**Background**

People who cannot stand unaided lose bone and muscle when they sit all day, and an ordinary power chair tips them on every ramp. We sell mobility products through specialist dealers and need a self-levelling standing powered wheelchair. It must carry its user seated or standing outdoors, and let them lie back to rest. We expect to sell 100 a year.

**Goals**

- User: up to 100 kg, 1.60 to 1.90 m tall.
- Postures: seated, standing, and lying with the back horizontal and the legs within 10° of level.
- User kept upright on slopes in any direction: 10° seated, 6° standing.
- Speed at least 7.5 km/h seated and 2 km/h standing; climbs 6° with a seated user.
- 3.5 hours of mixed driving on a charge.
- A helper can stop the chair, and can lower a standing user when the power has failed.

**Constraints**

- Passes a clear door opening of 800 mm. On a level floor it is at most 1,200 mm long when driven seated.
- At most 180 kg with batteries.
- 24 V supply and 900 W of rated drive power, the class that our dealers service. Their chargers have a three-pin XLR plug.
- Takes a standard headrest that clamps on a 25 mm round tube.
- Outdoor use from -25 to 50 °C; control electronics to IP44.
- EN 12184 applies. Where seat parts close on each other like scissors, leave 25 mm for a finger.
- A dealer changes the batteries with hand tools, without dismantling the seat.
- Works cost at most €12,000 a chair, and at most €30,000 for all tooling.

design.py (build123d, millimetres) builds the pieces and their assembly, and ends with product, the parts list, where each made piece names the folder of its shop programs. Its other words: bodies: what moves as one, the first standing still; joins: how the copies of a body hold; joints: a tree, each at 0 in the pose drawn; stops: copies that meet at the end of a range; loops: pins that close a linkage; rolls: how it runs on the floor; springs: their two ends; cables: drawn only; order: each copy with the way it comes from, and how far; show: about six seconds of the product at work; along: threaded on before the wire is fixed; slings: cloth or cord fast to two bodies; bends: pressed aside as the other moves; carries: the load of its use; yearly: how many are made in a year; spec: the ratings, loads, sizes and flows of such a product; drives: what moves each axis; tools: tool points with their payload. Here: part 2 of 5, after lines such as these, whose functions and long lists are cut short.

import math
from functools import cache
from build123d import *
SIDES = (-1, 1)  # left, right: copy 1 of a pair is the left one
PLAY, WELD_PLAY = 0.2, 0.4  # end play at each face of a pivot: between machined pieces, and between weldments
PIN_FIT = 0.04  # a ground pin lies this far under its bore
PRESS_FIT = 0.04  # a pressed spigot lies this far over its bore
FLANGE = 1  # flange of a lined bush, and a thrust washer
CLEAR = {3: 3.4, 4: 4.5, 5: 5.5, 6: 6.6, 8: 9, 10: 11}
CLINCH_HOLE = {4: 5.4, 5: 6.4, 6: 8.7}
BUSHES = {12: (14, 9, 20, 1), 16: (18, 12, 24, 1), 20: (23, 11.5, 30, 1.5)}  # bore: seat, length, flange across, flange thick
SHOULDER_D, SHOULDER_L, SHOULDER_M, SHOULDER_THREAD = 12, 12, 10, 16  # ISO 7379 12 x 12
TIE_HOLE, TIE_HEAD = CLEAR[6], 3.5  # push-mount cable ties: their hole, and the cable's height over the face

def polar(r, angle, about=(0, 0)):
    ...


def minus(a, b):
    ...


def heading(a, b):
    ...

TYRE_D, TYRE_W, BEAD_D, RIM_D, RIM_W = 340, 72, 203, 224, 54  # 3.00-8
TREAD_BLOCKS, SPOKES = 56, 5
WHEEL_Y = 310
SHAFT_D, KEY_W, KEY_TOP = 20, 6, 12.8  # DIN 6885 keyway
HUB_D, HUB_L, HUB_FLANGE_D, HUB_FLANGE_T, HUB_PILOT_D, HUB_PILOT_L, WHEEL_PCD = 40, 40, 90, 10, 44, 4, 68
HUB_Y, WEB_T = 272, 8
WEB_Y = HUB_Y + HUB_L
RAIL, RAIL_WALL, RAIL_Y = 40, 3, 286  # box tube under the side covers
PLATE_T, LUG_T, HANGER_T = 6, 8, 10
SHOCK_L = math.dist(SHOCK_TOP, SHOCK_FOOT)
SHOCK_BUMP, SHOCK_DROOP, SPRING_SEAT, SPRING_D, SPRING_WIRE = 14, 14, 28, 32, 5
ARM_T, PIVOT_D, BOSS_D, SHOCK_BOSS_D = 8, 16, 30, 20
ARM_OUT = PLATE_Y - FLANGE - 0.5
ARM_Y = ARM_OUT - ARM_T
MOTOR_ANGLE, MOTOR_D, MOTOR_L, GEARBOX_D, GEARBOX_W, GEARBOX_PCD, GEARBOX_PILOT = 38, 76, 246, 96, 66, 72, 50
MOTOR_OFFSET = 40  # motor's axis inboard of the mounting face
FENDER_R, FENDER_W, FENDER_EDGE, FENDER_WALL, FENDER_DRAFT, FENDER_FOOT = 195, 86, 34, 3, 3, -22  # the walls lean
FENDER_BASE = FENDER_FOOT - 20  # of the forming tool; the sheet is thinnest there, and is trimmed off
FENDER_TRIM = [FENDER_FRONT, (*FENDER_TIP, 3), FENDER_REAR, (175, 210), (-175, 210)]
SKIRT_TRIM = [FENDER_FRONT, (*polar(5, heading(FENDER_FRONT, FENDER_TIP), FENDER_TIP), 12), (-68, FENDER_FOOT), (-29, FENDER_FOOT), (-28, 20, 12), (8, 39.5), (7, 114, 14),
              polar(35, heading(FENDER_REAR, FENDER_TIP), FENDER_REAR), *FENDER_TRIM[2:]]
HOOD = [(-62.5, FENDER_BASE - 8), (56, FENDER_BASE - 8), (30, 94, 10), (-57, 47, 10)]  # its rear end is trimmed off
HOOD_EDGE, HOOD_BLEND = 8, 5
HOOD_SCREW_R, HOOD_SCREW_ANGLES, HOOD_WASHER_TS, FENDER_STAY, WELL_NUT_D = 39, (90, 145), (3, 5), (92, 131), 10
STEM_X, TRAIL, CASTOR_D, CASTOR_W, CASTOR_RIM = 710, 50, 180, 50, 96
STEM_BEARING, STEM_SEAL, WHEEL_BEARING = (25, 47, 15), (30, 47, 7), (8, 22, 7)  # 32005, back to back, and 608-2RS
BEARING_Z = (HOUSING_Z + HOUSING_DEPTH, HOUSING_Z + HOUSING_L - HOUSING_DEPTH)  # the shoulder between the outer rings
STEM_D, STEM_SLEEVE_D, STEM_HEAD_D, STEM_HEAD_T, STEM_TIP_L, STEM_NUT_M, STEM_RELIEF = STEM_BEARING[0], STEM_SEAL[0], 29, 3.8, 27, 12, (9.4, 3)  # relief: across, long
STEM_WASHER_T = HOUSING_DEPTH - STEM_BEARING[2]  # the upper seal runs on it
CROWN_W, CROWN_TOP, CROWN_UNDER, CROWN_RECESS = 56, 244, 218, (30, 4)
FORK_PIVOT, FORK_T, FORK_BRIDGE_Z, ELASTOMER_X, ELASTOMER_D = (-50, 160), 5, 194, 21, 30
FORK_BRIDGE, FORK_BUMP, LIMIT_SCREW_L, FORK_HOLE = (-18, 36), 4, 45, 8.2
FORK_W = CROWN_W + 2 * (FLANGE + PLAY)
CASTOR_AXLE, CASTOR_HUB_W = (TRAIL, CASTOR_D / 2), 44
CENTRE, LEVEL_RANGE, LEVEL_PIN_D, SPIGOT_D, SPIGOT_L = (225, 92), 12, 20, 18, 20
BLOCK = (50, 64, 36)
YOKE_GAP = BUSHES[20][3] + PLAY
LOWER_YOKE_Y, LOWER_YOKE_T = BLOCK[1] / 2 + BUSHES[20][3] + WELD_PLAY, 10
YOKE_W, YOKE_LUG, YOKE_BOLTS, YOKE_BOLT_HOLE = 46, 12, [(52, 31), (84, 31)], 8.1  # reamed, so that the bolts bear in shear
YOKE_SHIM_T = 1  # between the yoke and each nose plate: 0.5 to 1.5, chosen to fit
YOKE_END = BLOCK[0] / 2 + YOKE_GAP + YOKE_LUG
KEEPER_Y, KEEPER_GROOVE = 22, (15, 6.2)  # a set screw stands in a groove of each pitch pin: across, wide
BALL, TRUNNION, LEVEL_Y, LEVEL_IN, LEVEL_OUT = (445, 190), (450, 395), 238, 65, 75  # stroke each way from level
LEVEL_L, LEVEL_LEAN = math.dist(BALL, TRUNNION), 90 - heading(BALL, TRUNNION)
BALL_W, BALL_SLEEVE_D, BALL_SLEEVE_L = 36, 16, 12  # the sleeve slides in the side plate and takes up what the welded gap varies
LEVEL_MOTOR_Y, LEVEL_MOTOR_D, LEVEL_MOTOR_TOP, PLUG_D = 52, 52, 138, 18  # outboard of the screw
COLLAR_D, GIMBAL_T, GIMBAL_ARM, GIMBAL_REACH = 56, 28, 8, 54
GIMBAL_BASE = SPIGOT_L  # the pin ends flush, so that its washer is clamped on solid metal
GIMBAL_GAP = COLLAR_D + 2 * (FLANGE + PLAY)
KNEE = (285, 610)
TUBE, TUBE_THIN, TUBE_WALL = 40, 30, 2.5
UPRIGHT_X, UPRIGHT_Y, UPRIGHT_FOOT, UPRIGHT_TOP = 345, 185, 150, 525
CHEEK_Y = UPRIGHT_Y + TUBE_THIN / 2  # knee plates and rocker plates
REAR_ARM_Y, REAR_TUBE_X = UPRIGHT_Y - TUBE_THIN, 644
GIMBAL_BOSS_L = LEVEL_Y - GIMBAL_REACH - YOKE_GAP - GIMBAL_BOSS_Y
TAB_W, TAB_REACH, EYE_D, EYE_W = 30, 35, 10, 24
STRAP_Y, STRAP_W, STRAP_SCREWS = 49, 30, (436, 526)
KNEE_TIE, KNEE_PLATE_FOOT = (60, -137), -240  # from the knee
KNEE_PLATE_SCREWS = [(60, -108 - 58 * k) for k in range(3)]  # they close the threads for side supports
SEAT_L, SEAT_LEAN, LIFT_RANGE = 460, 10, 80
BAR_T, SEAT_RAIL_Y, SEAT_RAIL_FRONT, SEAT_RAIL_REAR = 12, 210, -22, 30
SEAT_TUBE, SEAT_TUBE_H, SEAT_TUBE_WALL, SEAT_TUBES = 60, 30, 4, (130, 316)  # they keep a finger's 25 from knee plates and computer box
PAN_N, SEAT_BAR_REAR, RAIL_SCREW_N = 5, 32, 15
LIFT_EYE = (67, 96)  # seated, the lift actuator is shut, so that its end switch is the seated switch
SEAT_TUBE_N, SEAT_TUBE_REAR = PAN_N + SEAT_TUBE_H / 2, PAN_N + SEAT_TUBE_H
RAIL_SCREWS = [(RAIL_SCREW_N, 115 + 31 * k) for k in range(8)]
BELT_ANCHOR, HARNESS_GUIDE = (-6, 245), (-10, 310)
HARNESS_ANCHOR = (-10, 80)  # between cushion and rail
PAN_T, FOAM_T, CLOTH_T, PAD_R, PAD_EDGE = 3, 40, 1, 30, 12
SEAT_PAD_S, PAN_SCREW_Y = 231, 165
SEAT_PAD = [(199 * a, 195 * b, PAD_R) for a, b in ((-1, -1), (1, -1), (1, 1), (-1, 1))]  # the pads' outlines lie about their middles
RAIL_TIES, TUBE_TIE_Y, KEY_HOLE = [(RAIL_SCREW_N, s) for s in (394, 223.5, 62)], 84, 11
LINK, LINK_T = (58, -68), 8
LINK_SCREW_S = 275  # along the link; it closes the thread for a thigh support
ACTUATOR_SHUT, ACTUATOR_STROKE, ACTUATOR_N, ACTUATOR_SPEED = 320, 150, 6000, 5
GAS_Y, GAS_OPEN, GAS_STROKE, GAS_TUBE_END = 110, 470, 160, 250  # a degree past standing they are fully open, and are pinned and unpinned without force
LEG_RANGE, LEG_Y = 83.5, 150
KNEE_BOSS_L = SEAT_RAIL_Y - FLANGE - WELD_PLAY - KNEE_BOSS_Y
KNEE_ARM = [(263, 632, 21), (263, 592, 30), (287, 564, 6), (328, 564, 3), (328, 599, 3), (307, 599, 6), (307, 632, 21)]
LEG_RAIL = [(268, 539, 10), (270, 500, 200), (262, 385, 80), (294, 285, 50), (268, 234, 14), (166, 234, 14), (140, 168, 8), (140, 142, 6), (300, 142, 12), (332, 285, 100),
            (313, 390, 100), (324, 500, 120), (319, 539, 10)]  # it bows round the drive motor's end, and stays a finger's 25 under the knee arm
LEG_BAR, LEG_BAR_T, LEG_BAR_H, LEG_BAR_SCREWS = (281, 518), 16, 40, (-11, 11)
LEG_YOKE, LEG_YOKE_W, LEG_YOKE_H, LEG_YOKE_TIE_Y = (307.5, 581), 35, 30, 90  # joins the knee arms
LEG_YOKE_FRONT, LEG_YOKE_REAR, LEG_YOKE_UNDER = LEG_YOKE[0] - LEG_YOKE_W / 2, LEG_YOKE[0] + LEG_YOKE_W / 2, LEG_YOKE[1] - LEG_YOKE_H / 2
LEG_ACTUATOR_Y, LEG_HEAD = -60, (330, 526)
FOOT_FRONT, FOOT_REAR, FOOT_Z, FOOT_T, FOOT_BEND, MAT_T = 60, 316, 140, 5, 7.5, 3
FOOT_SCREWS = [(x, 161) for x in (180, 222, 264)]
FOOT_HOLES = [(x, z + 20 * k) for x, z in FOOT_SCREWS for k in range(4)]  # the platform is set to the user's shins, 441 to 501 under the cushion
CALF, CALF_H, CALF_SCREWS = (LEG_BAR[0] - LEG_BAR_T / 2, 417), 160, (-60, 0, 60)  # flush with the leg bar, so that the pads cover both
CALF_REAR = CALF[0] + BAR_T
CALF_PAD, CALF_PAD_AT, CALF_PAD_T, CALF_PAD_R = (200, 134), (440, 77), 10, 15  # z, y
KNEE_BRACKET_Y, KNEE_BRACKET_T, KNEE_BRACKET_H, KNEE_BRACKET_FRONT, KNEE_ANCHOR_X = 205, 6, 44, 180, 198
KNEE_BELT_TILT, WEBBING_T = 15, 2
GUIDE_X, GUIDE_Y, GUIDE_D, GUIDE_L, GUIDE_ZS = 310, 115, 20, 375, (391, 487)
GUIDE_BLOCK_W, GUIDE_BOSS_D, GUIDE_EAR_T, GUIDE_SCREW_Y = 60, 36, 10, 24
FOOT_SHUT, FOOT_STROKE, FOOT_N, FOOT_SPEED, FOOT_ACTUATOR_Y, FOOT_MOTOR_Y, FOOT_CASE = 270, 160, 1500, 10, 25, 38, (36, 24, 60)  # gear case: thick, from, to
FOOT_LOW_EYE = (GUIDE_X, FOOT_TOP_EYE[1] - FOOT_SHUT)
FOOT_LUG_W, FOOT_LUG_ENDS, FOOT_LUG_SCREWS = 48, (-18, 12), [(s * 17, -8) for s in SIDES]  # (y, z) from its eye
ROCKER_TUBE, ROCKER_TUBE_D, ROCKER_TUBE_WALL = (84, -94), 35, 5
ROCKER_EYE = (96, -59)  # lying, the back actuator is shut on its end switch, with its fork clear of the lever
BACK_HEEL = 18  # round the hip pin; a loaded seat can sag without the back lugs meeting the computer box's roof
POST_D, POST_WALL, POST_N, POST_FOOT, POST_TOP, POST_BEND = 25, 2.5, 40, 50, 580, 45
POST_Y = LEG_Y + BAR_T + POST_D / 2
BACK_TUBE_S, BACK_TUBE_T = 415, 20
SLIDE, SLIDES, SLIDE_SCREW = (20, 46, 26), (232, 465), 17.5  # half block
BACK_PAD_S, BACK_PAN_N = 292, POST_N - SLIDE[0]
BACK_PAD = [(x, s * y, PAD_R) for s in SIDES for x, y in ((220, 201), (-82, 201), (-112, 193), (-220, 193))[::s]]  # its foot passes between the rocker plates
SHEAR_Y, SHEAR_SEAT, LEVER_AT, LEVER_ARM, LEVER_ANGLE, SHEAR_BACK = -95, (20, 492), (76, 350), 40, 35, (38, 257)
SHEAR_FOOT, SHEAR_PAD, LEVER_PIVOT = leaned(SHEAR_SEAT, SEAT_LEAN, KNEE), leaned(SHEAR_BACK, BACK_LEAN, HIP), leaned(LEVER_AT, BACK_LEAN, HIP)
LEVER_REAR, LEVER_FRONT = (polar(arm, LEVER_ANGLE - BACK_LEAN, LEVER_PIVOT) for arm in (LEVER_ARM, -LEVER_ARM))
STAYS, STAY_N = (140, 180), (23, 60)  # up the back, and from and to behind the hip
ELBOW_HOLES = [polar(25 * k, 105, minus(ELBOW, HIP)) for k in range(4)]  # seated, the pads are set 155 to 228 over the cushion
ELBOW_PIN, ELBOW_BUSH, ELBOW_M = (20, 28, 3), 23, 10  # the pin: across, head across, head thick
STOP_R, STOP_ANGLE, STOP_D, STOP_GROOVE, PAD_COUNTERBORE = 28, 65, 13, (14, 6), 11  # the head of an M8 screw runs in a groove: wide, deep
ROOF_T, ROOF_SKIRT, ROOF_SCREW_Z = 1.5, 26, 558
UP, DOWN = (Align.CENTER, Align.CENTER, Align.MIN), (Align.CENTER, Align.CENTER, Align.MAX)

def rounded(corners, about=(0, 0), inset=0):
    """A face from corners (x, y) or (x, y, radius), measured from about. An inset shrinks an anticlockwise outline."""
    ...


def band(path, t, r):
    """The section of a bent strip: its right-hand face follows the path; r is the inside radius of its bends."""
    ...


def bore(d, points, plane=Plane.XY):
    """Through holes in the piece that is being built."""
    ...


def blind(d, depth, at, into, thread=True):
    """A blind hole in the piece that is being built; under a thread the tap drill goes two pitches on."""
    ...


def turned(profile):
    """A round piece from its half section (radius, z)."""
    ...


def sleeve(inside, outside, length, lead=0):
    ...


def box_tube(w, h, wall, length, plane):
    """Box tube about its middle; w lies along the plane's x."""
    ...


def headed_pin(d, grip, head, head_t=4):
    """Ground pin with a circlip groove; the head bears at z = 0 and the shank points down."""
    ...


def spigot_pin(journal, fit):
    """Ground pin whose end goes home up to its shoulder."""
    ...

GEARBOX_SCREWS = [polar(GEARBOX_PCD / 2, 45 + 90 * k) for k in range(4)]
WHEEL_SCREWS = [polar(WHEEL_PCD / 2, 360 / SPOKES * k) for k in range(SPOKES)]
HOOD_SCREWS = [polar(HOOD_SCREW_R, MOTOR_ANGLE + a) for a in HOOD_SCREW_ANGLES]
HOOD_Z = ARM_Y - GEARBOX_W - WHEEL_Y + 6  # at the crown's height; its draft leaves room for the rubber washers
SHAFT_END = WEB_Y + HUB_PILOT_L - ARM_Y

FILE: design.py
def make_gearmotor():
    """Gearbox, motor and brake; the mounting face is z = 0, the motor lies along x."""
    r = MOTOR_D / 2
    with BuildPart() as unit:
        extrude(rounded([(-GEARBOX_D / 2, -GEARBOX_D / 2, 42), (74, -42, 5), (74, 42, 5), (-GEARBOX_D / 2, GEARBOX_D / 2, 42)]), -GEARBOX_W)
        Cylinder(GEARBOX_PILOT / 2, ARM_T, align=UP)
        can = [(0, 66), (r + 1, 66), (r + 1, 84), (r, 84), (r, 188), (r + 1, 188), (r + 1, 206), (r - 3, 206), (r - 3, MOTOR_L, 8), (0, MOTOR_L)]
        add(Location((0, 0, -MOTOR_OFFSET), (0, 90, 0)) * turned(can))
        with Locations(*(Location((197, s * r, -MOTOR_OFFSET), (90, 0, 0)) for s in SIDES)):
            Cylinder(8, 10)  # brush caps
        with Locations(*GEARBOX_SCREWS):
            Hole(4, 18)
        with Locations(*((*polar(HOOD_SCREW_R, s * a), -GEARBOX_W) for a in HOOD_SCREW_ANGLES for s in SIDES)):
            Hole(2.5, 12)
        Cylinder(12.6, 100, mode=Mode.SUBTRACT)
    return unit.part


def make_release_lever():
    """Lifts the brake by hand, so that the chair can be pushed."""
    with BuildPart() as lever:
        with Locations(Location((0, 0, 0), (0, 90, 0))):
            Cylinder(11, 8, align=UP)
        extrude(Plane.YZ.offset(4) * rounded([(0, -8), (58, -6, 5), (58, 6, 5), (0, 8)]), 6)
    return lever.part


def make_drive_shaft():
    shoulder = HUB_Y - ARM_Y
    with BuildPart() as shaft:
        add(turned([(0, -49.8), (12.5, -49.8), (12.5, shoulder), (SHAFT_D / 2 - 0.01, shoulder), (SHAFT_D / 2 - 0.01, SHAFT_END - 2), (6, SHAFT_END - 2),
                    (6, SHAFT_END + 18), (0, SHAFT_END + 18)]))
        with Locations((KEY_TOP - 3.3, 0, shoulder + 20)):
            Box(KEY_W, KEY_W - 0.04, 28)  # its key
    return shaft.part


def make_wheel_hub():
    neck, top = HUB_L - HUB_FLANGE_T, HUB_L + HUB_PILOT_L
    with BuildPart() as hub:
        add(turned([(SHAFT_D / 2 + 0.5, 0), (HUB_D / 2, 0), (HUB_D / 2, neck), (HUB_FLANGE_D / 2, neck), (HUB_FLANGE_D / 2, HUB_L), (HUB_PILOT_D / 2 - 0.05, HUB_L),
                    (HUB_PILOT_D / 2 - 0.05, top - 0.5), (HUB_PILOT_D / 2 - 0.55, top), (SHAFT_D / 2, top), (SHAFT_D / 2, 0.5)]))
        Box(KEY_TOP, KEY_W, top, align=(Align.MIN, Align.CENTER, Align.MIN), mode=Mode.SUBTRACT)
        bore(8, WHEEL_SCREWS)  # M8
    return hub.part


def make_drive_rim():
    lip, bead, half, web = RIM_D / 2, BEAD_D / 2, RIM_W / 2, WEB_Y - WHEEL_Y
    with BuildPart() as rim:
        add(turned([(lip, -half), (lip, 4 - half), (bead, 4 - half), (bead, half - 4), (lip, half - 4), (lip, half), (bead - 5, half, 3), (bead - 8, web + 14),
                    (52, web + 17, 10), (45, web + WEB_T), (HUB_PILOT_D / 2, web + WEB_T), (HUB_PILOT_D / 2, web), (bead - 6, web), (bead - 5, -half, 3)]))
        for k in range(SPOKES):
            extrude(Rot(0, 0, 360 / SPOKES * (k + 0.5)) * rounded([(44, 0, 12), (76, -42, 8), (92, 0, 50), (76, 42, 8)]), RIM_W, both=True, mode=Mode.SUBTRACT)
        bore(CLEAR[8], WHEEL_SCREWS)
    return rim.part


def make_hub_cap():
    r = HUB_PILOT_D / 2
    return turned([(r - 2, -3.5), (r - 0.3, -3.5), (r + 0.1, -2.5), (r + 0.1, 0), (r + 2, 0), (r + 1, 17, 6), (0, 19), (0, 17), (r - 2, 15, 4)])


def make_drive_tyre():
    top, half, lip, seat = TYRE_D / 2, TYRE_W / 2, RIM_D / 2, RIM_W / 2 - 4
    side = [(BEAD_D / 2, seat), (lip, seat), (lip, seat + 5), (lip + 14, half, 20), (top - 3, half, 28)]
    with BuildPart() as tyre:
        add(turned([*side, (top + 0.2, 0, 40), *((p[0], -p[1], *p[2:]) for p in side[::-1])]))
        for z in (-15, -5, 5, 15):  # grooves of the tread
            add(Pos(0, 0, z - 1) * sleeve(TYRE_D - 7 - abs(z) / 3, TYRE_D + 10, 2), mode=Mode.SUBTRACT)
        with PolarLocations(top - 8.5, TREAD_BLOCKS):
            with Locations(*(Location((0, 0, s * 28), (0, s * 45, 0)) for s in SIDES)):
                Box(26, 4.5, 9, mode=Mode.SUBTRACT)
    return tyre.part


def drafted(z, y):
    """Where a fender's wall lies at height y, if it is at z on the crown."""
    return z + math.copysign((FENDER_R - y) * math.tan(math.radians(FENDER_DRAFT)), z)


def between_walls(inboard, outboard):
    ends = (FENDER_BASE, FENDER_R + 8)
    return extrude(Plane.ZY * rounded([*((drafted(inboard, y), y) for y in ends), *((drafted(outboard, y), y) for y in ends[::-1])]), 250, both=True, mode=Mode.INTERSECT)


def fender_body(inset):
    """Arch and hood as they are formed, or what lies an inset inside them; below the arch the ends flare by 10 degrees."""
    r, half, flare = FENDER_R - inset, FENDER_W / 2 - inset, math.radians(10)
    apex = r / math.sin(flare)
    above_base = lambda edges: [e for e in edges if e.center().Y > FENDER_BASE + 1]
    with BuildPart() as hood:
        extrude(rounded(HOOD, inset=inset), 2 * HOOD_Z)
        between_walls(HOOD_Z - FENDER_WALL + inset, 1)
        fillet(above_base(hood.faces().sort_by(Axis.Z)[0].edges()), HOOD_EDGE - inset)
    with BuildPart() as body:
        extrude(rounded([*((s * (apex - FENDER_BASE) * math.tan(flare), FENDER_BASE) for s in SIDES), (0, apex, r)]), FENDER_W, both=True)
        between_walls(-half, half)
        fillet([e for e in above_base(body.edges()) if abs(e.center().Z) > 1], FENDER_EDGE - inset)
        add(hood.part)
        fillet(above_base(body.edges(Select.NEW)), HOOD_BLEND + inset)
    return body.part


def make_left_fender():
    """About the axle, on the wheel's middle plane; z points outboard."""
    with BuildPart() as fender:
        add(fender_body(0))
        add(fender_body(FENDER_WALL), mode=Mode.SUBTRACT)
        with BuildPart(mode=Mode.INTERSECT):
            extrude(rounded(FENDER_TRIM), FENDER_W)
            extrude(rounded(SKIRT_TRIM), 2 * HOOD_Z)
        for places, d in ((HOOD_SCREWS, CLEAR[5]), ([FENDER_STAY], WELL_NUT_D)):
            with Locations(*places):
                Cylinder(d / 2, WHEEL_Y, align=DOWN, mode=Mode.SUBTRACT)
    return fender.part


def make_well_nut():
    """Rubber sleeve with a brass nut in its end; its thick flange stands between swing arm and fender."""
    flange = drafted(-FENDER_W / 2, FENDER_STAY[1]) + WHEEL_Y - ARM_OUT
    return turned([(2.6, 0), (8, 0), (8, flange), (WELL_NUT_D / 2, flange), (WELL_NUT_D / 2, flange + FENDER_WALL), (6.2, flange + FENDER_WALL + 1.5), (WELL_NUT_D / 2, 15),
                   (2.5, 15), (2.5, 10), (2.6, 10)])


def make_right_fender():
    return mirror(make_left_fender(), Plane.XY)


def shock_eye(z, way):
    with BuildPart() as eye:
        with Locations(Location((0, 0, z), (90, 0, 0))):
            Cylinder(11, SHOULDER_L - 2 * PLAY)
        with Locations((0, 0, z + way * 16)):
            Box(14, SHOULDER_L - 2 * PLAY, 20)
        bore(SHOULDER_D, [(0, z)], Plane.XZ)
    return eye.part


def make_shock_body():
    low, high, seat = 60 - SHOCK_BUMP, 66 + SHOCK_DROOP, SPRING_D / 2 + 1
    with BuildPart() as body:
        add(turned([(0, SPRING_SEAT - 5), (seat, SPRING_SEAT - 5), (seat, SPRING_SEAT), (10.5, SPRING_SEAT), (10.5, 90), (4.1, 90), (4.1, high), (8.1, high), (8.1, low), (0, low)]))
        add(shock_eye(0, 1))
    return body.part


def make_shock_rod():
    top, seat = SHOCK_L - SPRING_SEAT, SPRING_D / 2 + 1
    with BuildPart() as rod:
        add(turned([(0, 60), (8, 60), (8, 66), (4, 66), (4, top), (seat, top), (seat, top + 5), (0, top + 5)]))
        add(shock_eye(SHOCK_L, -1))
    return rod.part


def make_shock_spring():
    return sleeve(SPRING_D - 2 * SPRING_WIRE, SPRING_D, SHOCK_L - 2 * SPRING_SEAT)


# ---------------------------------------------------------------- castors
STEM_Z = CROWN_UNDER + CROWN_RECESS[1]
STEM_CROWN, STEM_TOP = CROWN_TOP - STEM_Z, BEARING_Z[1] + STEM_BEARING[2] - STEM_Z


def make_castor_stem():
    """Pressed into the crown from below; its head bears at z = 0, and its lock nut takes the play out of the bearings."""
    head, tight, seat, tip, end = STEM_HEAD_D / 2, (STEM_D + PRESS_FIT) / 2, (STEM_D - 0.02) / 2, STEM_NUT_M / 2, STEM_TOP - 1
    relief, long = STEM_RELIEF
    return turned([(0, -STEM_HEAD_T), (head, -STEM_HEAD_T), (head, 0), (tight, 0), (tight, STEM_CROWN - 2), (seat, STEM_CROWN - 1), (seat, end - 0.5), (seat - 0.5, end),
                   (relief / 2, end), (relief / 2, end + long), (tip, end + long), (tip, end + STEM_TIP_L - 1), (tip - 1, end + STEM_TIP_L), (0, end + STEM_TIP_L)])


def make_stem_collar():
    return sleeve(STEM_D + 0.2, STEM_SLEEVE_D, BEARING_Z[0] - STEM_BEARING[2] - CROWN_TOP)


def make_stem_washer():
    return sleeve(STEM_NUT_M + 0.5, STEM_SLEEVE_D, STEM_WASHER_T)


def make_castor_crown():
    """In side view about the fork's pivot."""
    stop = FORK_BRIDGE_Z + 2.9  # the fork's bridge meets it at full bump
    outline = [(-63, 146, 12), (-38, 146, 12), (-38, stop + 4, 12), (-10, stop, 1), (-10, CROWN_UNDER, 10.5), (36, CROWN_UNDER, 2), (36, CROWN_TOP, 8), (-63, CROWN_TOP, 46)]
    with BuildPart() as crown:
        extrude(rounded(outline, FORK_PIVOT), CROWN_W)
        bore(BUSHES[12][0], [(0, 0)])
        for x, d in ((0, STEM_D), (ELASTOMER_X, 6)):
            with Locations(Location((x - FORK_PIVOT[0], CROWN_TOP - FORK_PIVOT[1], CROWN_W / 2), (-90, 0, 0))):
                Hole(d / 2, CROWN_TOP - FORK_BRIDGE_Z)
        with Locations(Location((-FORK_PIVOT[0], STEM_Z - FORK_PIVOT[1], CROWN_W / 2), (90, 0, 0))):
            Cylinder(CROWN_RECESS[0] / 2, STEM_Z - FORK_BRIDGE_Z, align=UP, mode=Mode.SUBTRACT)
    return crown.part


def make_fork_cheek():
    """In side view about the fork's pivot."""
    front, rear = FORK_BRIDGE
    outline = [(front, FORK_BRIDGE_Z, 1), (front, 174, 4), (-66, 174, 13), (-66, 145, 13), (-30, 140, 30), (48, 69, 12), (74, 95, 12), (4, 156, 7), (rear, 174, 4), (rear, FORK_BRIDGE_Z, 1)]
    with BuildPart() as cheek:
        extrude(rounded(outline, FORK_PIVOT), FORK_T)
        bore(FORK_HOLE, [(0, 0), minus(CASTOR_AXLE, FORK_PIVOT)])
    return cheek.part


def make_fork_bridge():
    """Bears on the elastomer; the limit screw passes through its slot."""
    with BuildPart() as bridge:
        with BuildSketch():
            with Locations((sum(FORK_BRIDGE) / 2, 0)):
                Rectangle(FORK_BRIDGE[1] - FORK_BRIDGE[0], FORK_W)
            with Locations((ELASTOMER_X + 1.3, 0)):
                SlotCenterToCenter(3, CLEAR[6], mode=Mode.SUBTRACT)
        extrude(amount=FORK_T)
    return bridge.part


def make_fork_sleeve():
    return sleeve(FORK_HOLE, 12 - PIN_FIT, FORK_W)


def make_elastomer():
    return sleeve(6.4, ELASTOMER_D, CROWN_UNDER - FORK_BRIDGE_Z)


def make_castor_tyre():
    top, half, seat = CASTOR_D / 2, CASTOR_W / 2, CASTOR_RIM / 2
    with BuildPart() as tyre:
        add(turned([(seat, 20), (seat + 10, half, 12), (top, half, 21), (top, -half, 21), (seat + 10, -half, 12), (seat, -20)]))
        for z in (-9, 9):
            add(Pos(0, 0, z - 1) * sleeve(CASTOR_D - 5, CASTOR_D + 4, 2), mode=Mode.SUBTRACT)
    return tyre.part


def make_castor_hub():
    seat, half, bearing = CASTOR_RIM / 2, CASTOR_HUB_W / 2, (WHEEL_BEARING[1] - 0.06) / 2
    side = [(8.5, half - WHEEL_BEARING[2]), (bearing, half - WHEEL_BEARING[2]), (bearing, half), (15, half), (18, 12), (seat - 6, 12), (seat - 4, 20), (seat, 20)]
    with BuildPart() as hub:
        add(turned([*side, *((r, -z) for r, z in side[::-1])]))
        for k in range(SPOKES):
            extrude(Rot(0, 0, 360 / SPOKES * k) * rounded([(14, 0, 5), (38, -17, 4), (38, 17, 4)]), CASTOR_W, both=True, mode=Mode.SUBTRACT)
    return hub.part


def make_wheel_spacer():
    return sleeve(FORK_HOLE, 12, CASTOR_HUB_W - 2 * WHEEL_BEARING[2])


def make_axle_spacer():
    return sleeve(FORK_HOLE, 12, (FORK_W - CASTOR_HUB_W) / 2)


# ---------------------------------------------------------------- levelling joint and actuators
PITCH_JOURNAL = LOWER_YOKE_Y - BLOCK[1] / 2 + LOWER_YOKE_T + WELD_PLAY + FLANGE
GIMBAL_JOURNAL = GIMBAL_BOSS_L + 2 * YOKE_GAP


def make_cross_block():
    with BuildPart() as block:
        with BuildSketch():
            RectangleRounded(BLOCK[0], BLOCK[1], 3)
        extrude(amount=BLOCK[2] / 2, both=True)
        bore(BUSHES[20][0], [(0, 0)], Plane.YZ)
        with Locations(*(Location((0, s * KEEPER_Y, -BLOCK[2] / 2), (180, 0, 0)) for s in SIDES)):
            Hole(3, BLOCK[2] / 2)  # M6, keeps the pitch pin
        bore(SPIGOT_D, [(0, 0)], Plane.XZ)
    return block.part


def make_upper_yoke():
    """In side view about the joint's centre."""
    gap = YOKE_END - YOKE_LUG
    outline = [(-YOKE_END, -18, 2), (-gap, -18, 2), (-gap, 28, 8.5), (gap, 28, 8.5), (gap, -18, 2), (YOKE_END, -18, 2), (YOKE_END, 20, 8.5), (97, 20, 4), (97, 42, 4), (-YOKE_END, 42, 8)]
    with BuildPart() as yoke:
        extrude(rounded(outline), YOKE_W)
        bore(LEVEL_PIN_D, [(0, YOKE_W / 2)], Plane.YZ)
        bore(YOKE_BOLT_HOLE, YOKE_BOLTS)
        with Locations(Location((YOKE_LUG / 2 - YOKE_END, -18, YOKE_W / 2), (90, 0, 0))):
            Hole(3, 18)  # M6, locks the roll pin
    return yoke.part


def make_roll_pin():
    return headed_pin(LEVEL_PIN_D, 2 * YOKE_END + PLAY, 26)


def pitch_pin_blank():
    """It slides into the cross block by hand."""
    across, wide = KEEPER_GROOVE
    with BuildPart() as pin:
        add(spigot_pin(PITCH_JOURNAL, -0.02))
        add(Pos(0, 0, KEEPER_Y - BLOCK[1] / 2 - PITCH_JOURNAL - wide / 2) * sleeve(across, LEVEL_PIN_D, wide), mode=Mode.SUBTRACT)
    return pin.part


def make_pitch_pin():
    with BuildPart() as pin:
        add(pitch_pin_blank())
        blind(8, 12, (0, 0, 4), (0, 0, -1))  # M8, for a puller
    return pin.part


def make_gimbal_pin():
    with BuildPart() as pin:
        add(spigot_pin(GIMBAL_JOURNAL, PRESS_FIT))
        blind(6, 12, (0, 0, -GIMBAL_JOURNAL - SPIGOT_L), (0, 0, 1))  # M6, for the screw that keeps it in the gimbal
    return pin.part


def make_gimbal_boss():
    return sleeve(BUSHES[20][0], BOSS_D, GIMBAL_BOSS_L, 0.5)


def make_gimbal():
    """About the actuator's axis, z; its base lies toward -y."""
    gap, out, floor = GIMBAL_GAP / 2, GIMBAL_GAP / 2 + GIMBAL_ARM, GIMBAL_BASE - GIMBAL_REACH
    half = [(gap, floor, 12), (gap, 14, 1), (out, 14, 1), (out, floor - 4, 10), (18, -GIMBAL_REACH, 6)]
    with BuildPart() as gimbal:
        extrude(rounded([*half, *((-x, y, r) for x, y, r in half[::-1])]), GIMBAL_T / 2, both=True)
        bore(BUSHES[12][0], [(0, 0)], Plane.YZ)
        bore(SPIGOT_D, [(0, 0)], Plane.XZ)
    return gimbal.part


def make_level_case():
    """Hung at the origin by its collar, in which the ball nut turns; above it lie the belt case and the screw's cover tube, and toward +y motor, brake and encoder."""
    r, can = COLLAR_D / 2, LEVEL_MOTOR_D / 2
    with BuildPart() as case:
        add(turned([(8.1, -40), (15, -40), (15, -34), (r - 1, -34, 4), (r - 1, 24, 4), (17, 24), (17, 128, 4), (0, 128), (0, 125), (8.1, 125)]))
        with Locations(*(Location((s * r, 0, 0), (0, -90 * s, 0)) for s in SIDES)):
            Cylinder(11, 8, align=UP)
            Cylinder(SHOULDER_M / 2, SHOULDER_THREAD + 2, align=UP, mode=Mode.SUBTRACT)
        with BuildSketch(Plane.XY.offset(20)):
            SlotCenterPoint((0, LEVEL_MOTOR_Y / 2), (0, LEVEL_MOTOR_Y), COLLAR_D)
            Circle(8.1, mode=Mode.SUBTRACT)
        extrude(amount=24)
        add(Pos(0, LEVEL_MOTOR_Y, 0) * turned([(0, -8), (23, -8, 3), (23, 30), (can, 30), (can, LEVEL_MOTOR_TOP, 4), (PLUG_D / 2, LEVEL_MOTOR_TOP),
                                               (PLUG_D / 2, LEVEL_MOTOR_TOP + PLUG_D, 3), (0, LEVEL_MOTOR_TOP + PLUG_D)]))  # its angled plug is on top
    return case.part


def make_level_rod():
    """Ends in a high-angle rod end, whose ball's middle is the origin."""
    with BuildPart() as rod:
        add(turned([(0, 10), (7, 10), (7, 26), (9.5, 28), (9.5, 44), (8, 44), (8, LEVEL_L + 56), (0, LEVEL_L + 56)]))
        with Locations(Rot(90, 0, 0)):
            Cylinder(17, 10)
        Sphere(12.55, mode=Mode.SUBTRACT)
    return rod.part


def make_level_ball():
    with BuildPart() as ball:
        Sphere(12.5)
        half = [(0, BALL_W / 2), (8.5, BALL_W / 2), (8.5, BALL_W / 2 - 3), (6.5, BALL_W / 2 - 4)]
        add(turned([*half, *((r, -z) for r, z in half[::-1])]))
        bore(10.1, [(0, 0)])
    return ball.part


def make_ball_sleeve():
    return sleeve(10.2, BALL_SLEEVE_D - PIN_FIT, BALL_SLEEVE_L)


# ---------------------------------------------------------------- carrier
REAR_ARM_FRONT, REAR_ARM_END = UPRIGHT_X - TUBE / 2, REAR_TUBE_X - TUBE_THIN / 2


def make_bottom_tube():
    return box_tube(TUBE, TUBE, RAIL_WALL, 2 * UPRIGHT_Y - TUBE_THIN, Plane.XZ)


def make_upright():
    return box_tube(TUBE, TUBE_THIN, TUBE_WALL, UPRIGHT_TOP - UPRIGHT_FOOT, Plane.XY)


def make_rear_arm():
    with BuildPart() as arm:
        add(box_tube(TUBE_THIN, TUBE, TUBE_WALL, REAR_ARM_END - REAR_ARM_FRONT, Plane.YZ))
        bore(BOSS_D + 0.2, [(TRUNNION[0] - (REAR_ARM_FRONT + REAR_ARM_END) / 2, 0)], Plane.XZ)
    return arm.part


def make_rear_tube():
    return box_tube(TUBE_THIN, TUBE, TUBE_WALL, 2 * REAR_ARM_Y + TUBE_THIN, Plane.XZ)


def make_nose_plate():
    """Welded under the bottom tube and up its back, on a spacer as wide as the upper yoke and its two shims."""
    front, rear, top = UPRIGHT_X - TUBE / 2, UPRIGHT_X + TUBE / 2, UPRIGHT_FOOT + TUBE - 4
    outline = [(262, 135, 4), (262, 106, 6), (335, 98, 20), (rear + 15, 134, 20), (rear + 8, top, 3), (rear, top), (rear, UPRIGHT_FOOT), (front + 3, UPRIGHT_FOOT), (front - 4, 135, 5)]
    with BuildPart() as plate:
        extrude(rounded(outline, CENTRE), LUG_T)
        bore(YOKE_BOLT_HOLE, YOKE_BOLTS)
    return plate.part


def make_yoke_shim():
    (front, z), (rear, _) = YOKE_BOLTS
    with BuildPart() as shim:
        extrude(rounded([(front - 13, z - 11, 3), (rear + 13, z - 11, 3), (rear + 13, z + 11, 3), (front - 13, z + 11, 3)]), YOKE_SHIM_T)
        bore(CLEAR[8], YOKE_BOLTS)
    return shim.part


def make_knee_plate():
    with BuildPart() as plate:
        extrude(rounded([(-42, 14, 23), (46, -108, 30), (46, KNEE_PLATE_FOOT, 6), (74, KNEE_PLATE_FOOT, 6), (74, -44, 14), (8, 36, 23)]), LUG_T)
        bore(5, KNEE_PLATE_SCREWS)  # M5
        bore(BOSS_D + 0.2, [(0, 0)])
        bore(SHOULDER_M, [LINK])
        bore(TIE_HOLE, [KNEE_TIE])
    return plate.part

def make_pivot_boss():
    return sleeve(PIVOT_D, BOSS_D, KNEE_BOSS_L, 0.5)


def make_tab():
    """Takes an actuator's or gas spring's eye; it is welded on at y = 0."""
    with BuildPart() as tab:
        extrude(rounded([(-TAB_W / 2, 0), (TAB_W / 2, 0), (11, TAB_REACH + 12, 11), (-11, TAB_REACH + 12, 11)]), LUG_T)
        bore(EYE_D, [(0, TAB_REACH)])
    return tab.part


def make_box_strap():
    with BuildPart() as strap:
        extrude(rounded([(-STRAP_W / 2, 378, 3), (STRAP_W / 2, 378, 3), (STRAP_W / 2, ROOF_SCREW_Z + 10, 6), (-STRAP_W / 2, ROOF_SCREW_Z + 10, 6)], (0, TRUNNION[1])), PLATE_T)
        bore(6, [(0, z - TRUNNION[1]) for z in STRAP_SCREWS])  # M6
        bore(4, [(0, ROOF_SCREW_Z - TRUNNION[1])])  # M4
    return strap.part


# ---------------------------------------------------------------- posture actuators and gas springs
def clevis(z, way):
    """A slotted eye at z, its pin along y and its neck toward way."""
    with BuildPart() as eye:
        with Locations(Location((0, 0, z), (90, 0, 0))):
            Cylinder(12, EYE_W)
        with Locations((0, 0, z + way * 13)):
            Box(23, EYE_W, 26)
        with Locations((0, 0, z + way * 2)):
            Box(30, LUG_T + 0.6, 34, mode=Mode.SUBTRACT)
        bore(EYE_D + 0.1, [(0, z)], Plane.XZ)
    return eye.part


def make_actuator_case():
    """Gear case, outer tube and motor; the rear eye is the origin and the motor lies toward +y."""
    top = ACTUATOR_SHUT - 30
    with BuildPart() as case:
        with BuildSketch(Plane.XY.offset(24)):
            with Locations((0, 23)):
                SlotCenterToCenter(46, 48, rotation=90)
        extrude(amount=42)
        fillet(case.edges().group_by(Axis.Z)[0] + case.edges().group_by(Axis.Z)[-1], 3)
        add(clevis(0, 1))
        add(turned([(0, 60), (19, 60), (19, top - 14), (20.5, top - 14), (20.5, top), (12.6, top), (12.6, 70), (0, 70)]))
        add(Pos(0, 46, 60) * turned([(0, 0), (22, 0), (22, 105, 4), (PLUG_D / 2, 105), (PLUG_D / 2, 120, 2), (0, 120)]))  # motor, with the cable's plug
        for s in SIDES:  # hand drive, at both ends of the worm shaft: a flexible shaft with a 6 mm hexagon end winds the user down without power
            with BuildSketch(Plane.YZ.offset(s * 25)):
                with Locations((44, 45)):
                    RegularPolygon(3, 6, major_radius=False)
            extrude(amount=-s * 10, mode=Mode.SUBTRACT)
    return case.part


def clevis_rod(d, length):
    """Its eye is the origin."""
    with BuildPart() as rod:
        add(turned([(0, -24), (d / 2, -24), (d / 2, -length), (0, -length)]))
        add(clevis(0, -1))
    return rod.part


def make_actuator_rod():
    return clevis_rod(25, ACTUATOR_SHUT - 72)


def make_foot_actuator():
    """The rear eye is the origin; the motor lies toward +y, with the cable's plug behind it."""
    (thick, first, last), top = FOOT_CASE, FOOT_SHUT - 28
    with BuildPart() as case:
        with BuildSketch(Plane.XY.offset(first)):
            SlotCenterPoint((0, FOOT_MOTOR_Y / 2), (0, FOOT_MOTOR_Y), thick)
        extrude(amount=last - first)
        fillet(case.edges().group_by(Axis.Z)[0] + case.edges().group_by(Axis.Z)[-1], 2)
        add(clevis(0, 1))
        add(turned([(0, last), (15, last), (15, top - 12), (16, top - 12), (16, top), (0, top)]))
        add(Pos(0, FOOT_MOTOR_Y, 0) * turned([(0, first - 10), (7, first - 10, 2), (7, last), (16, last), (16, last + 90, 4), (0, last + 90)]))
        with Locations((0, 0, 38)):
            Cylinder(10.1, top, align=UP, mode=Mode.SUBTRACT)
    return case.part


def make_foot_rod():
    return clevis_rod(20, FOOT_SHUT - 40)


def make_gas_tube():
    with BuildPart() as tube:
        add(turned([(0, 24), (11, 24, 3), (11, GAS_TUBE_END, 2), (5.1, GAS_TUBE_END), (5.1, 40), (0, 40)]))
        add(clevis(0, 1))
    return tube.part


def make_gas_rod():
    return clevis_rod(10, GAS_OPEN - GAS_STROKE - 42)


def make_clevis_pin():
    return headed_pin(EYE_D, EYE_W + PLAY, 15, 3)


# ---------------------------------------------------------------- leg support
CALF_HOLES = [(CALF[0] + BAR_T / 2, CALF[1] + s) for s in CALF_SCREWS]
GUIDE_SCREWS = [(s * GUIDE_Y + k * GUIDE_SCREW_Y, z) for s in SIDES for z in GUIDE_ZS for k in SIDES]  # y, z
FOOT_LUG_HOLES = [(FOOT_ACTUATOR_Y + y, FOOT_LOW_EYE[1] + z) for y, z in FOOT_LUG_SCREWS]


def make_knee_arm():
    with BuildPart() as arm:
        extrude(rounded(KNEE_ARM, KNEE), BAR_T)
        bore(BUSHES[16][0], [(0, 0)])
    return arm.part


def make_leg_yoke():
    with BuildPart() as yoke:
        Box(LEG_YOKE_W, 2 * LEG_Y, LEG_YOKE_H)
        with Locations(*(Location((-LEG_YOKE_W / 2, s * GUIDE_Y, 0), (0, -90, 0)) for s in SIDES)):
            Hole(3, GUIDE_X - LEG_YOKE_FRONT)  # M6, locks the guide rod
        bore(GUIDE_D, [(GUIDE_X - LEG_YOKE[0], s * GUIDE_Y) for s in SIDES])
        blind(TIE_HOLE, 8, (LEG_YOKE_W / 2, LEG_YOKE_TIE_Y, 0), (-1, 0, 0), thread=False)
    return yoke.part


def make_leg_lug():
    """Welded under the yoke and up its front; it is hooked, as the actuator's rod swings up behind it."""
    (x, z), front, under = LEG_HEAD, LEG_YOKE_FRONT, LEG_YOKE_UNDER
    outline = [(x - 18, z - 13, 20), (x + 13, z - 13, 12), (x + 13, z + 13, 12), (x - 8, z + 15, 6), (x - 8, under), (front, under), (front, under + 26), (front - 8, under + 26, 3),
               (front - 8, under - 6, 10)]
    with BuildPart() as lug:
        extrude(rounded(outline, LEG_HEAD), LUG_T)
        bore(EYE_D, [(0, 0)])
    return lug.part


def make_guide_rod():
    r = (GUIDE_D - PIN_FIT) / 2
    return turned([(0, 0), (r - 1, 0), (r, -1), (r, 1 - GUIDE_L), (r - 1, -GUIDE_L), (0, -GUIDE_L)])


def make_guide_block():
    """About its rod. It is tightened to the calf panel while it sits on the rod, and so lines up."""
    base, r = CALF_REAR - GUIDE_X, GUIDE_BOSS_D / 2
    half = [(base, GUIDE_BLOCK_W / 2, 1), (base + GUIDE_EAR_T, GUIDE_BLOCK_W / 2, 1), (base + GUIDE_EAR_T, r, 0.8), (r, r, r - 1)]
    with BuildPart() as block:
        extrude(rounded([*half, *((x, -y, corner) for x, y, corner in half[::-1])]), BAR_T)
        bore(BUSHES[GUIDE_D][0], [(0, 0)])
        bore(CLEAR[6], [(s * GUIDE_SCREW_Y, BAR_T / 2) for s in SIDES], Plane.YZ)
    return block.part


def make_foot_lug():
    """About its eye; its base lies on the calf panel's tongue."""
    base, (low, high) = CALF_REAR - GUIDE_X, FOOT_LUG_ENDS
    half = [(base, FOOT_LUG_W / 2, 1), (base + LUG_T, FOOT_LUG_W / 2, 1), (base + LUG_T, LUG_T / 2, 6.5), (12, LUG_T / 2, 1)]
    with BuildPart() as lug:
        extrude(Pos(0, 0, low) * rounded([*half, *((x, -y, r) for x, y, r in half[::-1])]), high - low)
        bore(EYE_D, [(0, 0)], Plane.XZ)
        bore(6, FOOT_LUG_SCREWS, Plane.YZ)  # M6
    return lug.part


def make_leg_rail():
    with BuildPart() as rail:
        extrude(rounded(LEG_RAIL, KNEE), BAR_T)
        bore(CLEAR[8], [minus((LEG_BAR[0], LEG_BAR[1] + z), KNEE) for z in LEG_BAR_SCREWS])
        bore(6, [minus(p, KNEE) for p in FOOT_HOLES])  # M6
        bore(CLEAR[6], [minus(p, KNEE) for p in CALF_HOLES])
    return rail.part


def make_leg_bar():
    with BuildPart() as bar:
        Box(LEG_BAR_T, 2 * LEG_Y, LEG_BAR_H)
        for s in SIDES:
            for z in LEG_BAR_SCREWS:
                blind(8, 17, (0, s * LEG_Y, z), (0, -s, 0))
    return bar.part


def make_knee_tongue():
    """Holds the knee belts' inner ends, between the legs."""
    end = KNEE_BRACKET_FRONT - LEG_BAR[0] + LEG_BAR_T / 2
    with BuildPart() as tongue:
        extrude(rounded([(0, -16), (0, 16), (end, 16, 14), (end, -16, 14)]), PLATE_T)
        bore(CLEAR[6], [(KNEE_ANCHOR_X - LEG_BAR[0] + LEG_BAR_T / 2, 0)])
    return tongue.part


def make_knee_bracket():
    """Joggled strip; it lies on the leg rail at z = 0, about the rail's screws."""
    step, front, half = KNEE_BRACKET_Y - LEG_Y - BAR_T, KNEE_BRACKET_FRONT - LEG_BAR[0], KNEE_BRACKET_H / 2
    with BuildPart() as bracket:
        extrude(Plane.XZ * band([(front, step), (-58, step), (-26, 0), (16, 0)], KNEE_BRACKET_T, KNEE_BRACKET_T), half, both=True)
        extrude(rounded([(front, -half, 10), (16, -half, 4), (16, half, 4), (front, half, 10)]), 2 * step, both=True, mode=Mode.INTERSECT)
        bore(CLEAR[8], [(0, z) for z in LEG_BAR_SCREWS])
        bore(6, [(KNEE_ANCHOR_X - LEG_BAR[0], 0)])  # M6
    return bracket.part


def make_knee_belt():
    """Padded belt with its buckle, about its two screws; it lies toward +y."""
    out, inner = KNEE_BRACKET_Y + KNEE_BRACKET_T, PLATE_T / 2 + WEBBING_T
    path = [(14, inner), (-45, inner), (-92, 60), (-92, 150), (-52, out), (14, out)]
    with BuildPart() as belt:
        extrude(band(path, WEBBING_T, 30), 19, both=True)
        extrude(band([(-62, 42), (-81, 64), (-81, 146), (-66, 169)], 12, 22), 36, both=True)
        with Locations(Location((-70, 182, 0), (0, 0, 57))):
            Box(48, 18, 46)
        bore(CLEAR[6], [(0, 0)], Plane.XZ)
    return belt.part


def make_buckle_button():
    with BuildPart() as button:
        with BuildSketch():
            RectangleRounded(24, 11, 3)
        extrude(amount=5)
    return button.part


def make_foot_platform():
    """Its underside is z = 0; the sides are folded up."""
    half, long = LEG_Y, FOOT_REAR - FOOT_FRONT
    with BuildPart() as platform:
        extrude(Plane.YZ * band([(-half, 32), (-half, 0), (half, 0), (half, 32)], FOOT_T, FOOT_BEND), long)
        extrude(Plane.XZ * rounded([(0, -1), (long, -1), (long, 32, 8), (84, 32, 12), (84, FOOT_T), (0, FOOT_T)]), half + 1, both=True, mode=Mode.INTERSECT)
        inner = half - FOOT_T - FOOT_BEND
        for s in SIDES:
            extrude(rounded([(-1, s * (inner - 30)), (0, s * (inner - 30)), (30, s * inner), (84, s * inner), (84, s * (half + 1)), (-1, s * (half + 1))]), 40, mode=Mode.SUBTRACT)
        bore(CLEAR[6], [minus(p, (FOOT_FRONT, FOOT_Z)) for p in FOOT_SCREWS], Plane.XZ)
    return platform.part


def make_foot_mat():
    half, end = LEG_Y - FOOT_T - FOOT_BEND - 2.5, FOOT_REAR - FOOT_FRONT - 4
    with BuildPart() as mat:
        extrude(rounded([(4, 28 - half, 8), (32, -half, 8), (end, -half, 6), (end, half, 6), (32, half, 8), (4, half - 28, 8)]), MAT_T)
    return mat.part


def make_calf_panel():
    """Its front face is z = 0, x runs along the chair's y and y up the leg. It carries the guide blocks, and its tongue hangs on the foot actuator."""
    top, foot, tip, about = CALF[1] + CALF_H / 2, CALF[1] - CALF_H / 2, FOOT_LOW_EYE[1] + FOOT_LUG_ENDS[0] - 4, (0, CALF[1])
    half = lambda s: [(s * LEG_Y, top, 2), (s * LEG_Y, foot, 2), (FOOT_ACTUATOR_Y + s * 50, foot, 20), (FOOT_ACTUATOR_Y + s * 30, tip, 10)]
    with BuildPart() as panel:
        extrude(rounded(half(-1) + half(1)[::-1], about), BAR_T)
        bore(6, [minus(p, about) for p in GUIDE_SCREWS])  # M6
        bore(CLEAR[6], [minus(p, about) for p in FOOT_LUG_HOLES])
        for s in SIDES:
            for up in CALF_SCREWS:
                blind(6, 16, (s * LEG_Y, up, BAR_T / 2), (-s, 0, 0))
    return panel.part


def make_calf_pad():
    with BuildPart() as pad:
        with BuildSketch():
            RectangleRounded(*CALF_PAD, CALF_PAD_R)
        extrude(amount=CALF_PAD_T)
    return pad.part


# ---------------------------------------------------------------- seat
SEAT_BAR_Y = SEAT_RAIL_Y - LUG_T
SEAT_PAN_SCREWS = [(s - SEAT_PAD_S, side * PAN_SCREW_Y) for s in SEAT_TUBES for side in SIDES]


def make_seat_rail():
    a, b = SEAT_RAIL_FRONT, SEAT_RAIL_REAR
    with BuildPart() as rail:
        extrude(rounded([(a, -23, 21), (b - 8, -23, 21), (b, 40, 100), (b, SEAT_L - 40, 100), (b - 8, SEAT_L + 23, 21), (a, SEAT_L + 23, 21)]), BAR_T)
        bore(BUSHES[16][0], [(0, 0), (0, SEAT_L)])
        bore(CLEAR[6], RAIL_SCREWS)
        bore(TIE_HOLE, RAIL_TIES)
        bore(6, [BELT_ANCHOR, HARNESS_GUIDE, HARNESS_ANCHOR])  # M6
    return rail.part


def make_seat_side_bar():
    first, last = SEAT_TUBES[0] - SEAT_TUBE / 2, SEAT_TUBES[1] + SEAT_TUBE / 2
    with BuildPart() as bar:
        extrude(rounded([(PAN_N, first, 2), (SEAT_BAR_REAR, first, 2), (SEAT_BAR_REAR, last, 2), (PAN_N, last, 2)]), LUG_T)
        bore(6, RAIL_SCREWS)  # M6
    return bar.part


def make_seat_tube():
    with BuildPart() as tube:
        add(box_tube(SEAT_TUBE_H, SEAT_TUBE, SEAT_TUBE_WALL, 2 * SEAT_BAR_Y, Plane.XZ))
        bore(CLEAR[5], [(s * PAN_SCREW_Y, 0) for s in SIDES], Plane.YZ)
        for y, d in ((-PAN_SCREW_Y, KEY_HOLE), (PAN_SCREW_Y, KEY_HOLE), (TUBE_TIE_Y, TIE_HOLE)):  # the pan's screws pass the rear wall and clamp the front one
            with Locations(Location((SEAT_TUBE_H / 2, y, 0), (0, 90, 0))):
                Hole(d / 2, SEAT_TUBE_WALL + 2)
    return tube.part


def make_lift_lug():
    """Welded across the seat tube's rear face and up its front edge, so that the lift bears on the tube's side walls."""
    first, (n, s) = SEAT_TUBES[0] - SEAT_TUBE / 2, LIFT_EYE
    outline = [(PAN_N + 7, first), (PAN_N + 7, first - 10, 4), (n + 12, s - 13, 11), (n + 12, s + 12, 12), (SEAT_TUBE_REAR + 6, first + SEAT_TUBE - 5, 3),
               (SEAT_TUBE_REAR, first + SEAT_TUBE - 5), (SEAT_TUBE_REAR, first)]
    with BuildPart() as lug:
        extrude(rounded(outline, LIFT_EYE), LUG_T)
        bore(EYE_D, [(0, 0)])
    return lug.part


def make_seat_shear_lug():
    """Seated, it tapers away over the computer box's roof, and its eye hangs behind it."""
    root, (n, s) = SEAT_TUBES[1] + SEAT_TUBE / 2, SHEAR_SEAT
    with BuildPart() as lug:
        extrude(rounded([(7, root), (30, root), (22, root + 24, 20), (18, s - 12, 2), (n + 12, s - 12, 11), (n + 12, s + 12, 11), (7, s + 12, 12)], SHEAR_SEAT), LUG_T)
        bore(SHOULDER_M, [(0, 0)])
    return lug.part


def make_seat_pan():
    with BuildPart() as pan:
        extrude(rounded(SEAT_PAD), PAN_T)
        bore(CLINCH_HOLE[5], SEAT_PAN_SCREWS)
    return pan.part


def pad_body(outline, height, more=0):
    with BuildPart() as pad:
        extrude(rounded(outline, inset=-more), height + more)
        fillet(pad.faces().sort_by(Axis.Z)[-1].edges(), PAD_EDGE + more)
    return pad.part


def pad_cover(outline):
    """Drawn over foam and pan, from the pan's rear face."""
    with BuildPart() as cover:
        add(pad_body(outline, PAN_T + FOAM_T, CLOTH_T))
        add(pad_body(outline, PAN_T + FOAM_T), mode=Mode.SUBTRACT)
    return cover.part


def make_seat_foam():
    return pad_body(SEAT_PAD, FOAM_T)


def make_seat_cover():
    return pad_cover(SEAT_PAD)


def make_seat_belt():
    """About its two screws; it arches toward -x."""
    out = SEAT_RAIL_Y + BAR_T
    with BuildPart() as belt:
        extrude(band([(13, -out), (-95, -out), (-205, -110), (-205, 110), (-95, out), (13, out)], WEBBING_T, 90), 19, both=True)
        with Locations((-208, 0, 0)):
            Box(16, 62, 46)  # buckle
        bore(CLEAR[6], [(0, 0)], Plane.XZ)
    return belt.part


def link(length, waist, eye):
    with BuildPart() as bar:
        with BuildSketch() as outline:
            Rectangle(waist, length, align=(Align.CENTER, Align.MIN))
            with Locations((0, 0), (0, length)):
                Circle(eye)
            fillet([v for v in outline.vertices() if abs(abs(v.X) - waist / 2) < 1e-6], 12)
        extrude(amount=LINK_T)
        bore(BUSHES[12][0], [(0, 0), (0, length)])
    return bar.part


def make_parallel_link():
    with BuildPart() as bar:
        add(link(SEAT_L, 18, 12))  # seated, its eye keeps a finger's 25 from the seat rail
        bore(6, [(0, LINK_SCREW_S)])  # M6
    return bar.part


def make_shear_rod():
    return link(math.dist(SHEAR_FOOT, LEVER_REAR), 14, 12)


def make_shear_link():
    return link(math.dist(SHEAR_PAD, LEVER_FRONT), 14, 12)


def make_shear_lever():
    with BuildPart() as lever:
        with BuildSketch():
            SlotCenterToCenter(2 * LEVER_ARM, 24)
        extrude(amount=LINK_T)
        bore(BUSHES[12][0], [(0, 0)])
        bore(SHOULDER_M, [(s * LEVER_ARM, 0) for s in SIDES])
    return lever.part


def make_lever_lug():
    root, (n, s) = POST_N + BACK_TUBE_T / 2, LEVER_AT
    with BuildPart() as lug:
        extrude(rounded([(root, BACK_TUBE_S + 15), (root, BACK_TUBE_S - 18), (n - 13, s + 30, 15), (n - 13, s - 13, 12), (n + 13, s - 13, 12), (n + 13, s + 40, 30), (root + 12, BACK_TUBE_S + 15, 8)],
                        LEVER_AT), LUG_T)
        bore(SHOULDER_M, [(0, 0)])
    return lug.part


# ---------------------------------------------------------------- hip rocker and back
BACK_PAN_SCREWS = [(s - BACK_PAD_S, side * POST_Y + k * SLIDE_SCREW) for s in SLIDES for side in SIDES for k in SIDES]


def make_rocker_plate():
    """Stays upright at the hip."""
    outline = [(-26, -18, 22), (34, -66, 40), (68, -127, 24), (121, -106, 24), (100, -60, 30), (28, -12, 30), (20, 25, 20), (-26, 25, 22)]
    with BuildPart() as plate:
        extrude(rounded(outline), LUG_T)
        bore(BOSS_D + 0.2, [(0, 0)])
        bore(ROCKER_TUBE_D + 0.3, [ROCKER_TUBE])
        bore(SHOULDER_M, [LINK])
    return plate.part


def make_armrest_plate():
    """Reaches forward from the hoop and down beside the back pad; the armrest's pin and stop screw go into one of four pairs of holes."""
    outline = [(-31, 35, 15), (12, 35, 15), (24, 80, 40), (24, 118, 15), (86, 116, 8), (96, 180, 8), (-3, 180, 30), (-62, 166, 20), (-36, 60, 60)]
    with BuildPart() as plate:
        extrude(rounded(outline), LUG_T)
        bore(ELBOW_M, ELBOW_HOLES)
        bore(8, [polar(STOP_R, STOP_ANGLE, p) for p in ELBOW_HOLES])  # M8
    return plate.part


def make_armrest_stay():
    """Saddles a post of the hoop, whose axis is z, and holds the armrest plate off it."""
    (front, rear), out = (n - POST_N for n in STAY_N), CHEEK_Y - POST_Y
    with BuildPart() as stay:
        extrude(rounded([(front, 0, 1), (rear, 0, 1), (rear, out, 1), (front, out, 1)]), LUG_T)
        bore(POST_D, [(0, 0)])
    return stay.part


def make_rocker_tube():
    return sleeve(ROCKER_TUBE_D - 2 * ROCKER_TUBE_WALL, ROCKER_TUBE_D, 2 * (CHEEK_Y + LUG_T))


def make_rocker_lever():
    eye, tip = minus(ROCKER_EYE, ROCKER_TUBE), math.dist(ROCKER_EYE, ROCKER_TUBE) + 12
    with BuildPart() as lever:
        extrude(Rot(0, 0, heading(ROCKER_TUBE, ROCKER_EYE) - 90) * rounded([(-35, -26, 24), (35, -26, 24), (10, tip, 11), (-10, tip, 11)]), LUG_T)
        bore(ROCKER_TUBE_D + 0.3, [(0, 0)])
        bore(EYE_D, [eye])
    return lever.part


def make_back_lug():
    outline = [(-41, -BACK_HEEL, 21), (BACK_HEEL, -BACK_HEEL, BACK_HEEL), (21, 26, 20), (56, 56, 10), (56, 122, 6), (24, 122, 6), (24, 74, 20)]
    with BuildPart() as lug:
        extrude(rounded(outline), BAR_T)
        bore(BUSHES[16][0], [(0, 0)])
    return lug.part


def make_back_hoop():
    """Its top bar takes the 25 mm clamp of a headrest, for a user who lies back."""
    with BuildPart() as hoop:
        with BuildLine(Plane.YZ):
            FilletPolyline((-POST_Y, POST_FOOT), (-POST_Y, POST_TOP), (POST_Y, POST_TOP), (POST_Y, POST_FOOT), radius=POST_BEND)
        with BuildSketch(Plane.XY.offset(POST_FOOT)):
            with Locations((0, -POST_Y)):
                Circle(POST_D / 2)
                Circle(POST_D / 2 - POST_WALL, mode=Mode.SUBTRACT)
        sweep()
    return hoop.part


def make_back_tube():
    with BuildPart() as tube:
        add(box_tube(BACK_TUBE_T, TUBE, RAIL_WALL, 2 * POST_Y - 18, Plane.XZ))
        bore(POST_D, [(0, s * POST_Y) for s in SIDES])  # coped to the hoop
    return tube.part


def make_slide_half():
    """Two of them close round a post of the hoop, whose axis is z."""
    with BuildPart() as half:
        Box(*SLIDE, align=(Align.MIN, Align.CENTER, Align.CENTER))
        bore(POST_D + 0.6, [(0, 0)])
        bore(CLEAR[4], [(s * SLIDE_SCREW, 0) for s in SIDES], Plane.YZ)
    return half.part


def make_back_pan():
    with BuildPart() as pan:
        extrude(rounded(BACK_PAD), PAN_T)
        bore(CLINCH_HOLE[4], BACK_PAN_SCREWS)
    return pan.part


def make_back_shear_lug():
    root = BACK_PAN_N - SHEAR_BACK[0]
    with BuildPart() as lug:
        extrude(rounded([(12, 12, 11), (-12, 12, 11), (-12, -16), (root, -20), (root, -70), (root + 6, -70), (12, -24, 20)]), LUG_T)
        bore(SHOULDER_M, [(0, 0)])
    return lug.part


def make_back_foam():
    return pad_body(BACK_PAD, FOAM_T)


def make_back_cover():
    return pad_cover(BACK_PAD)
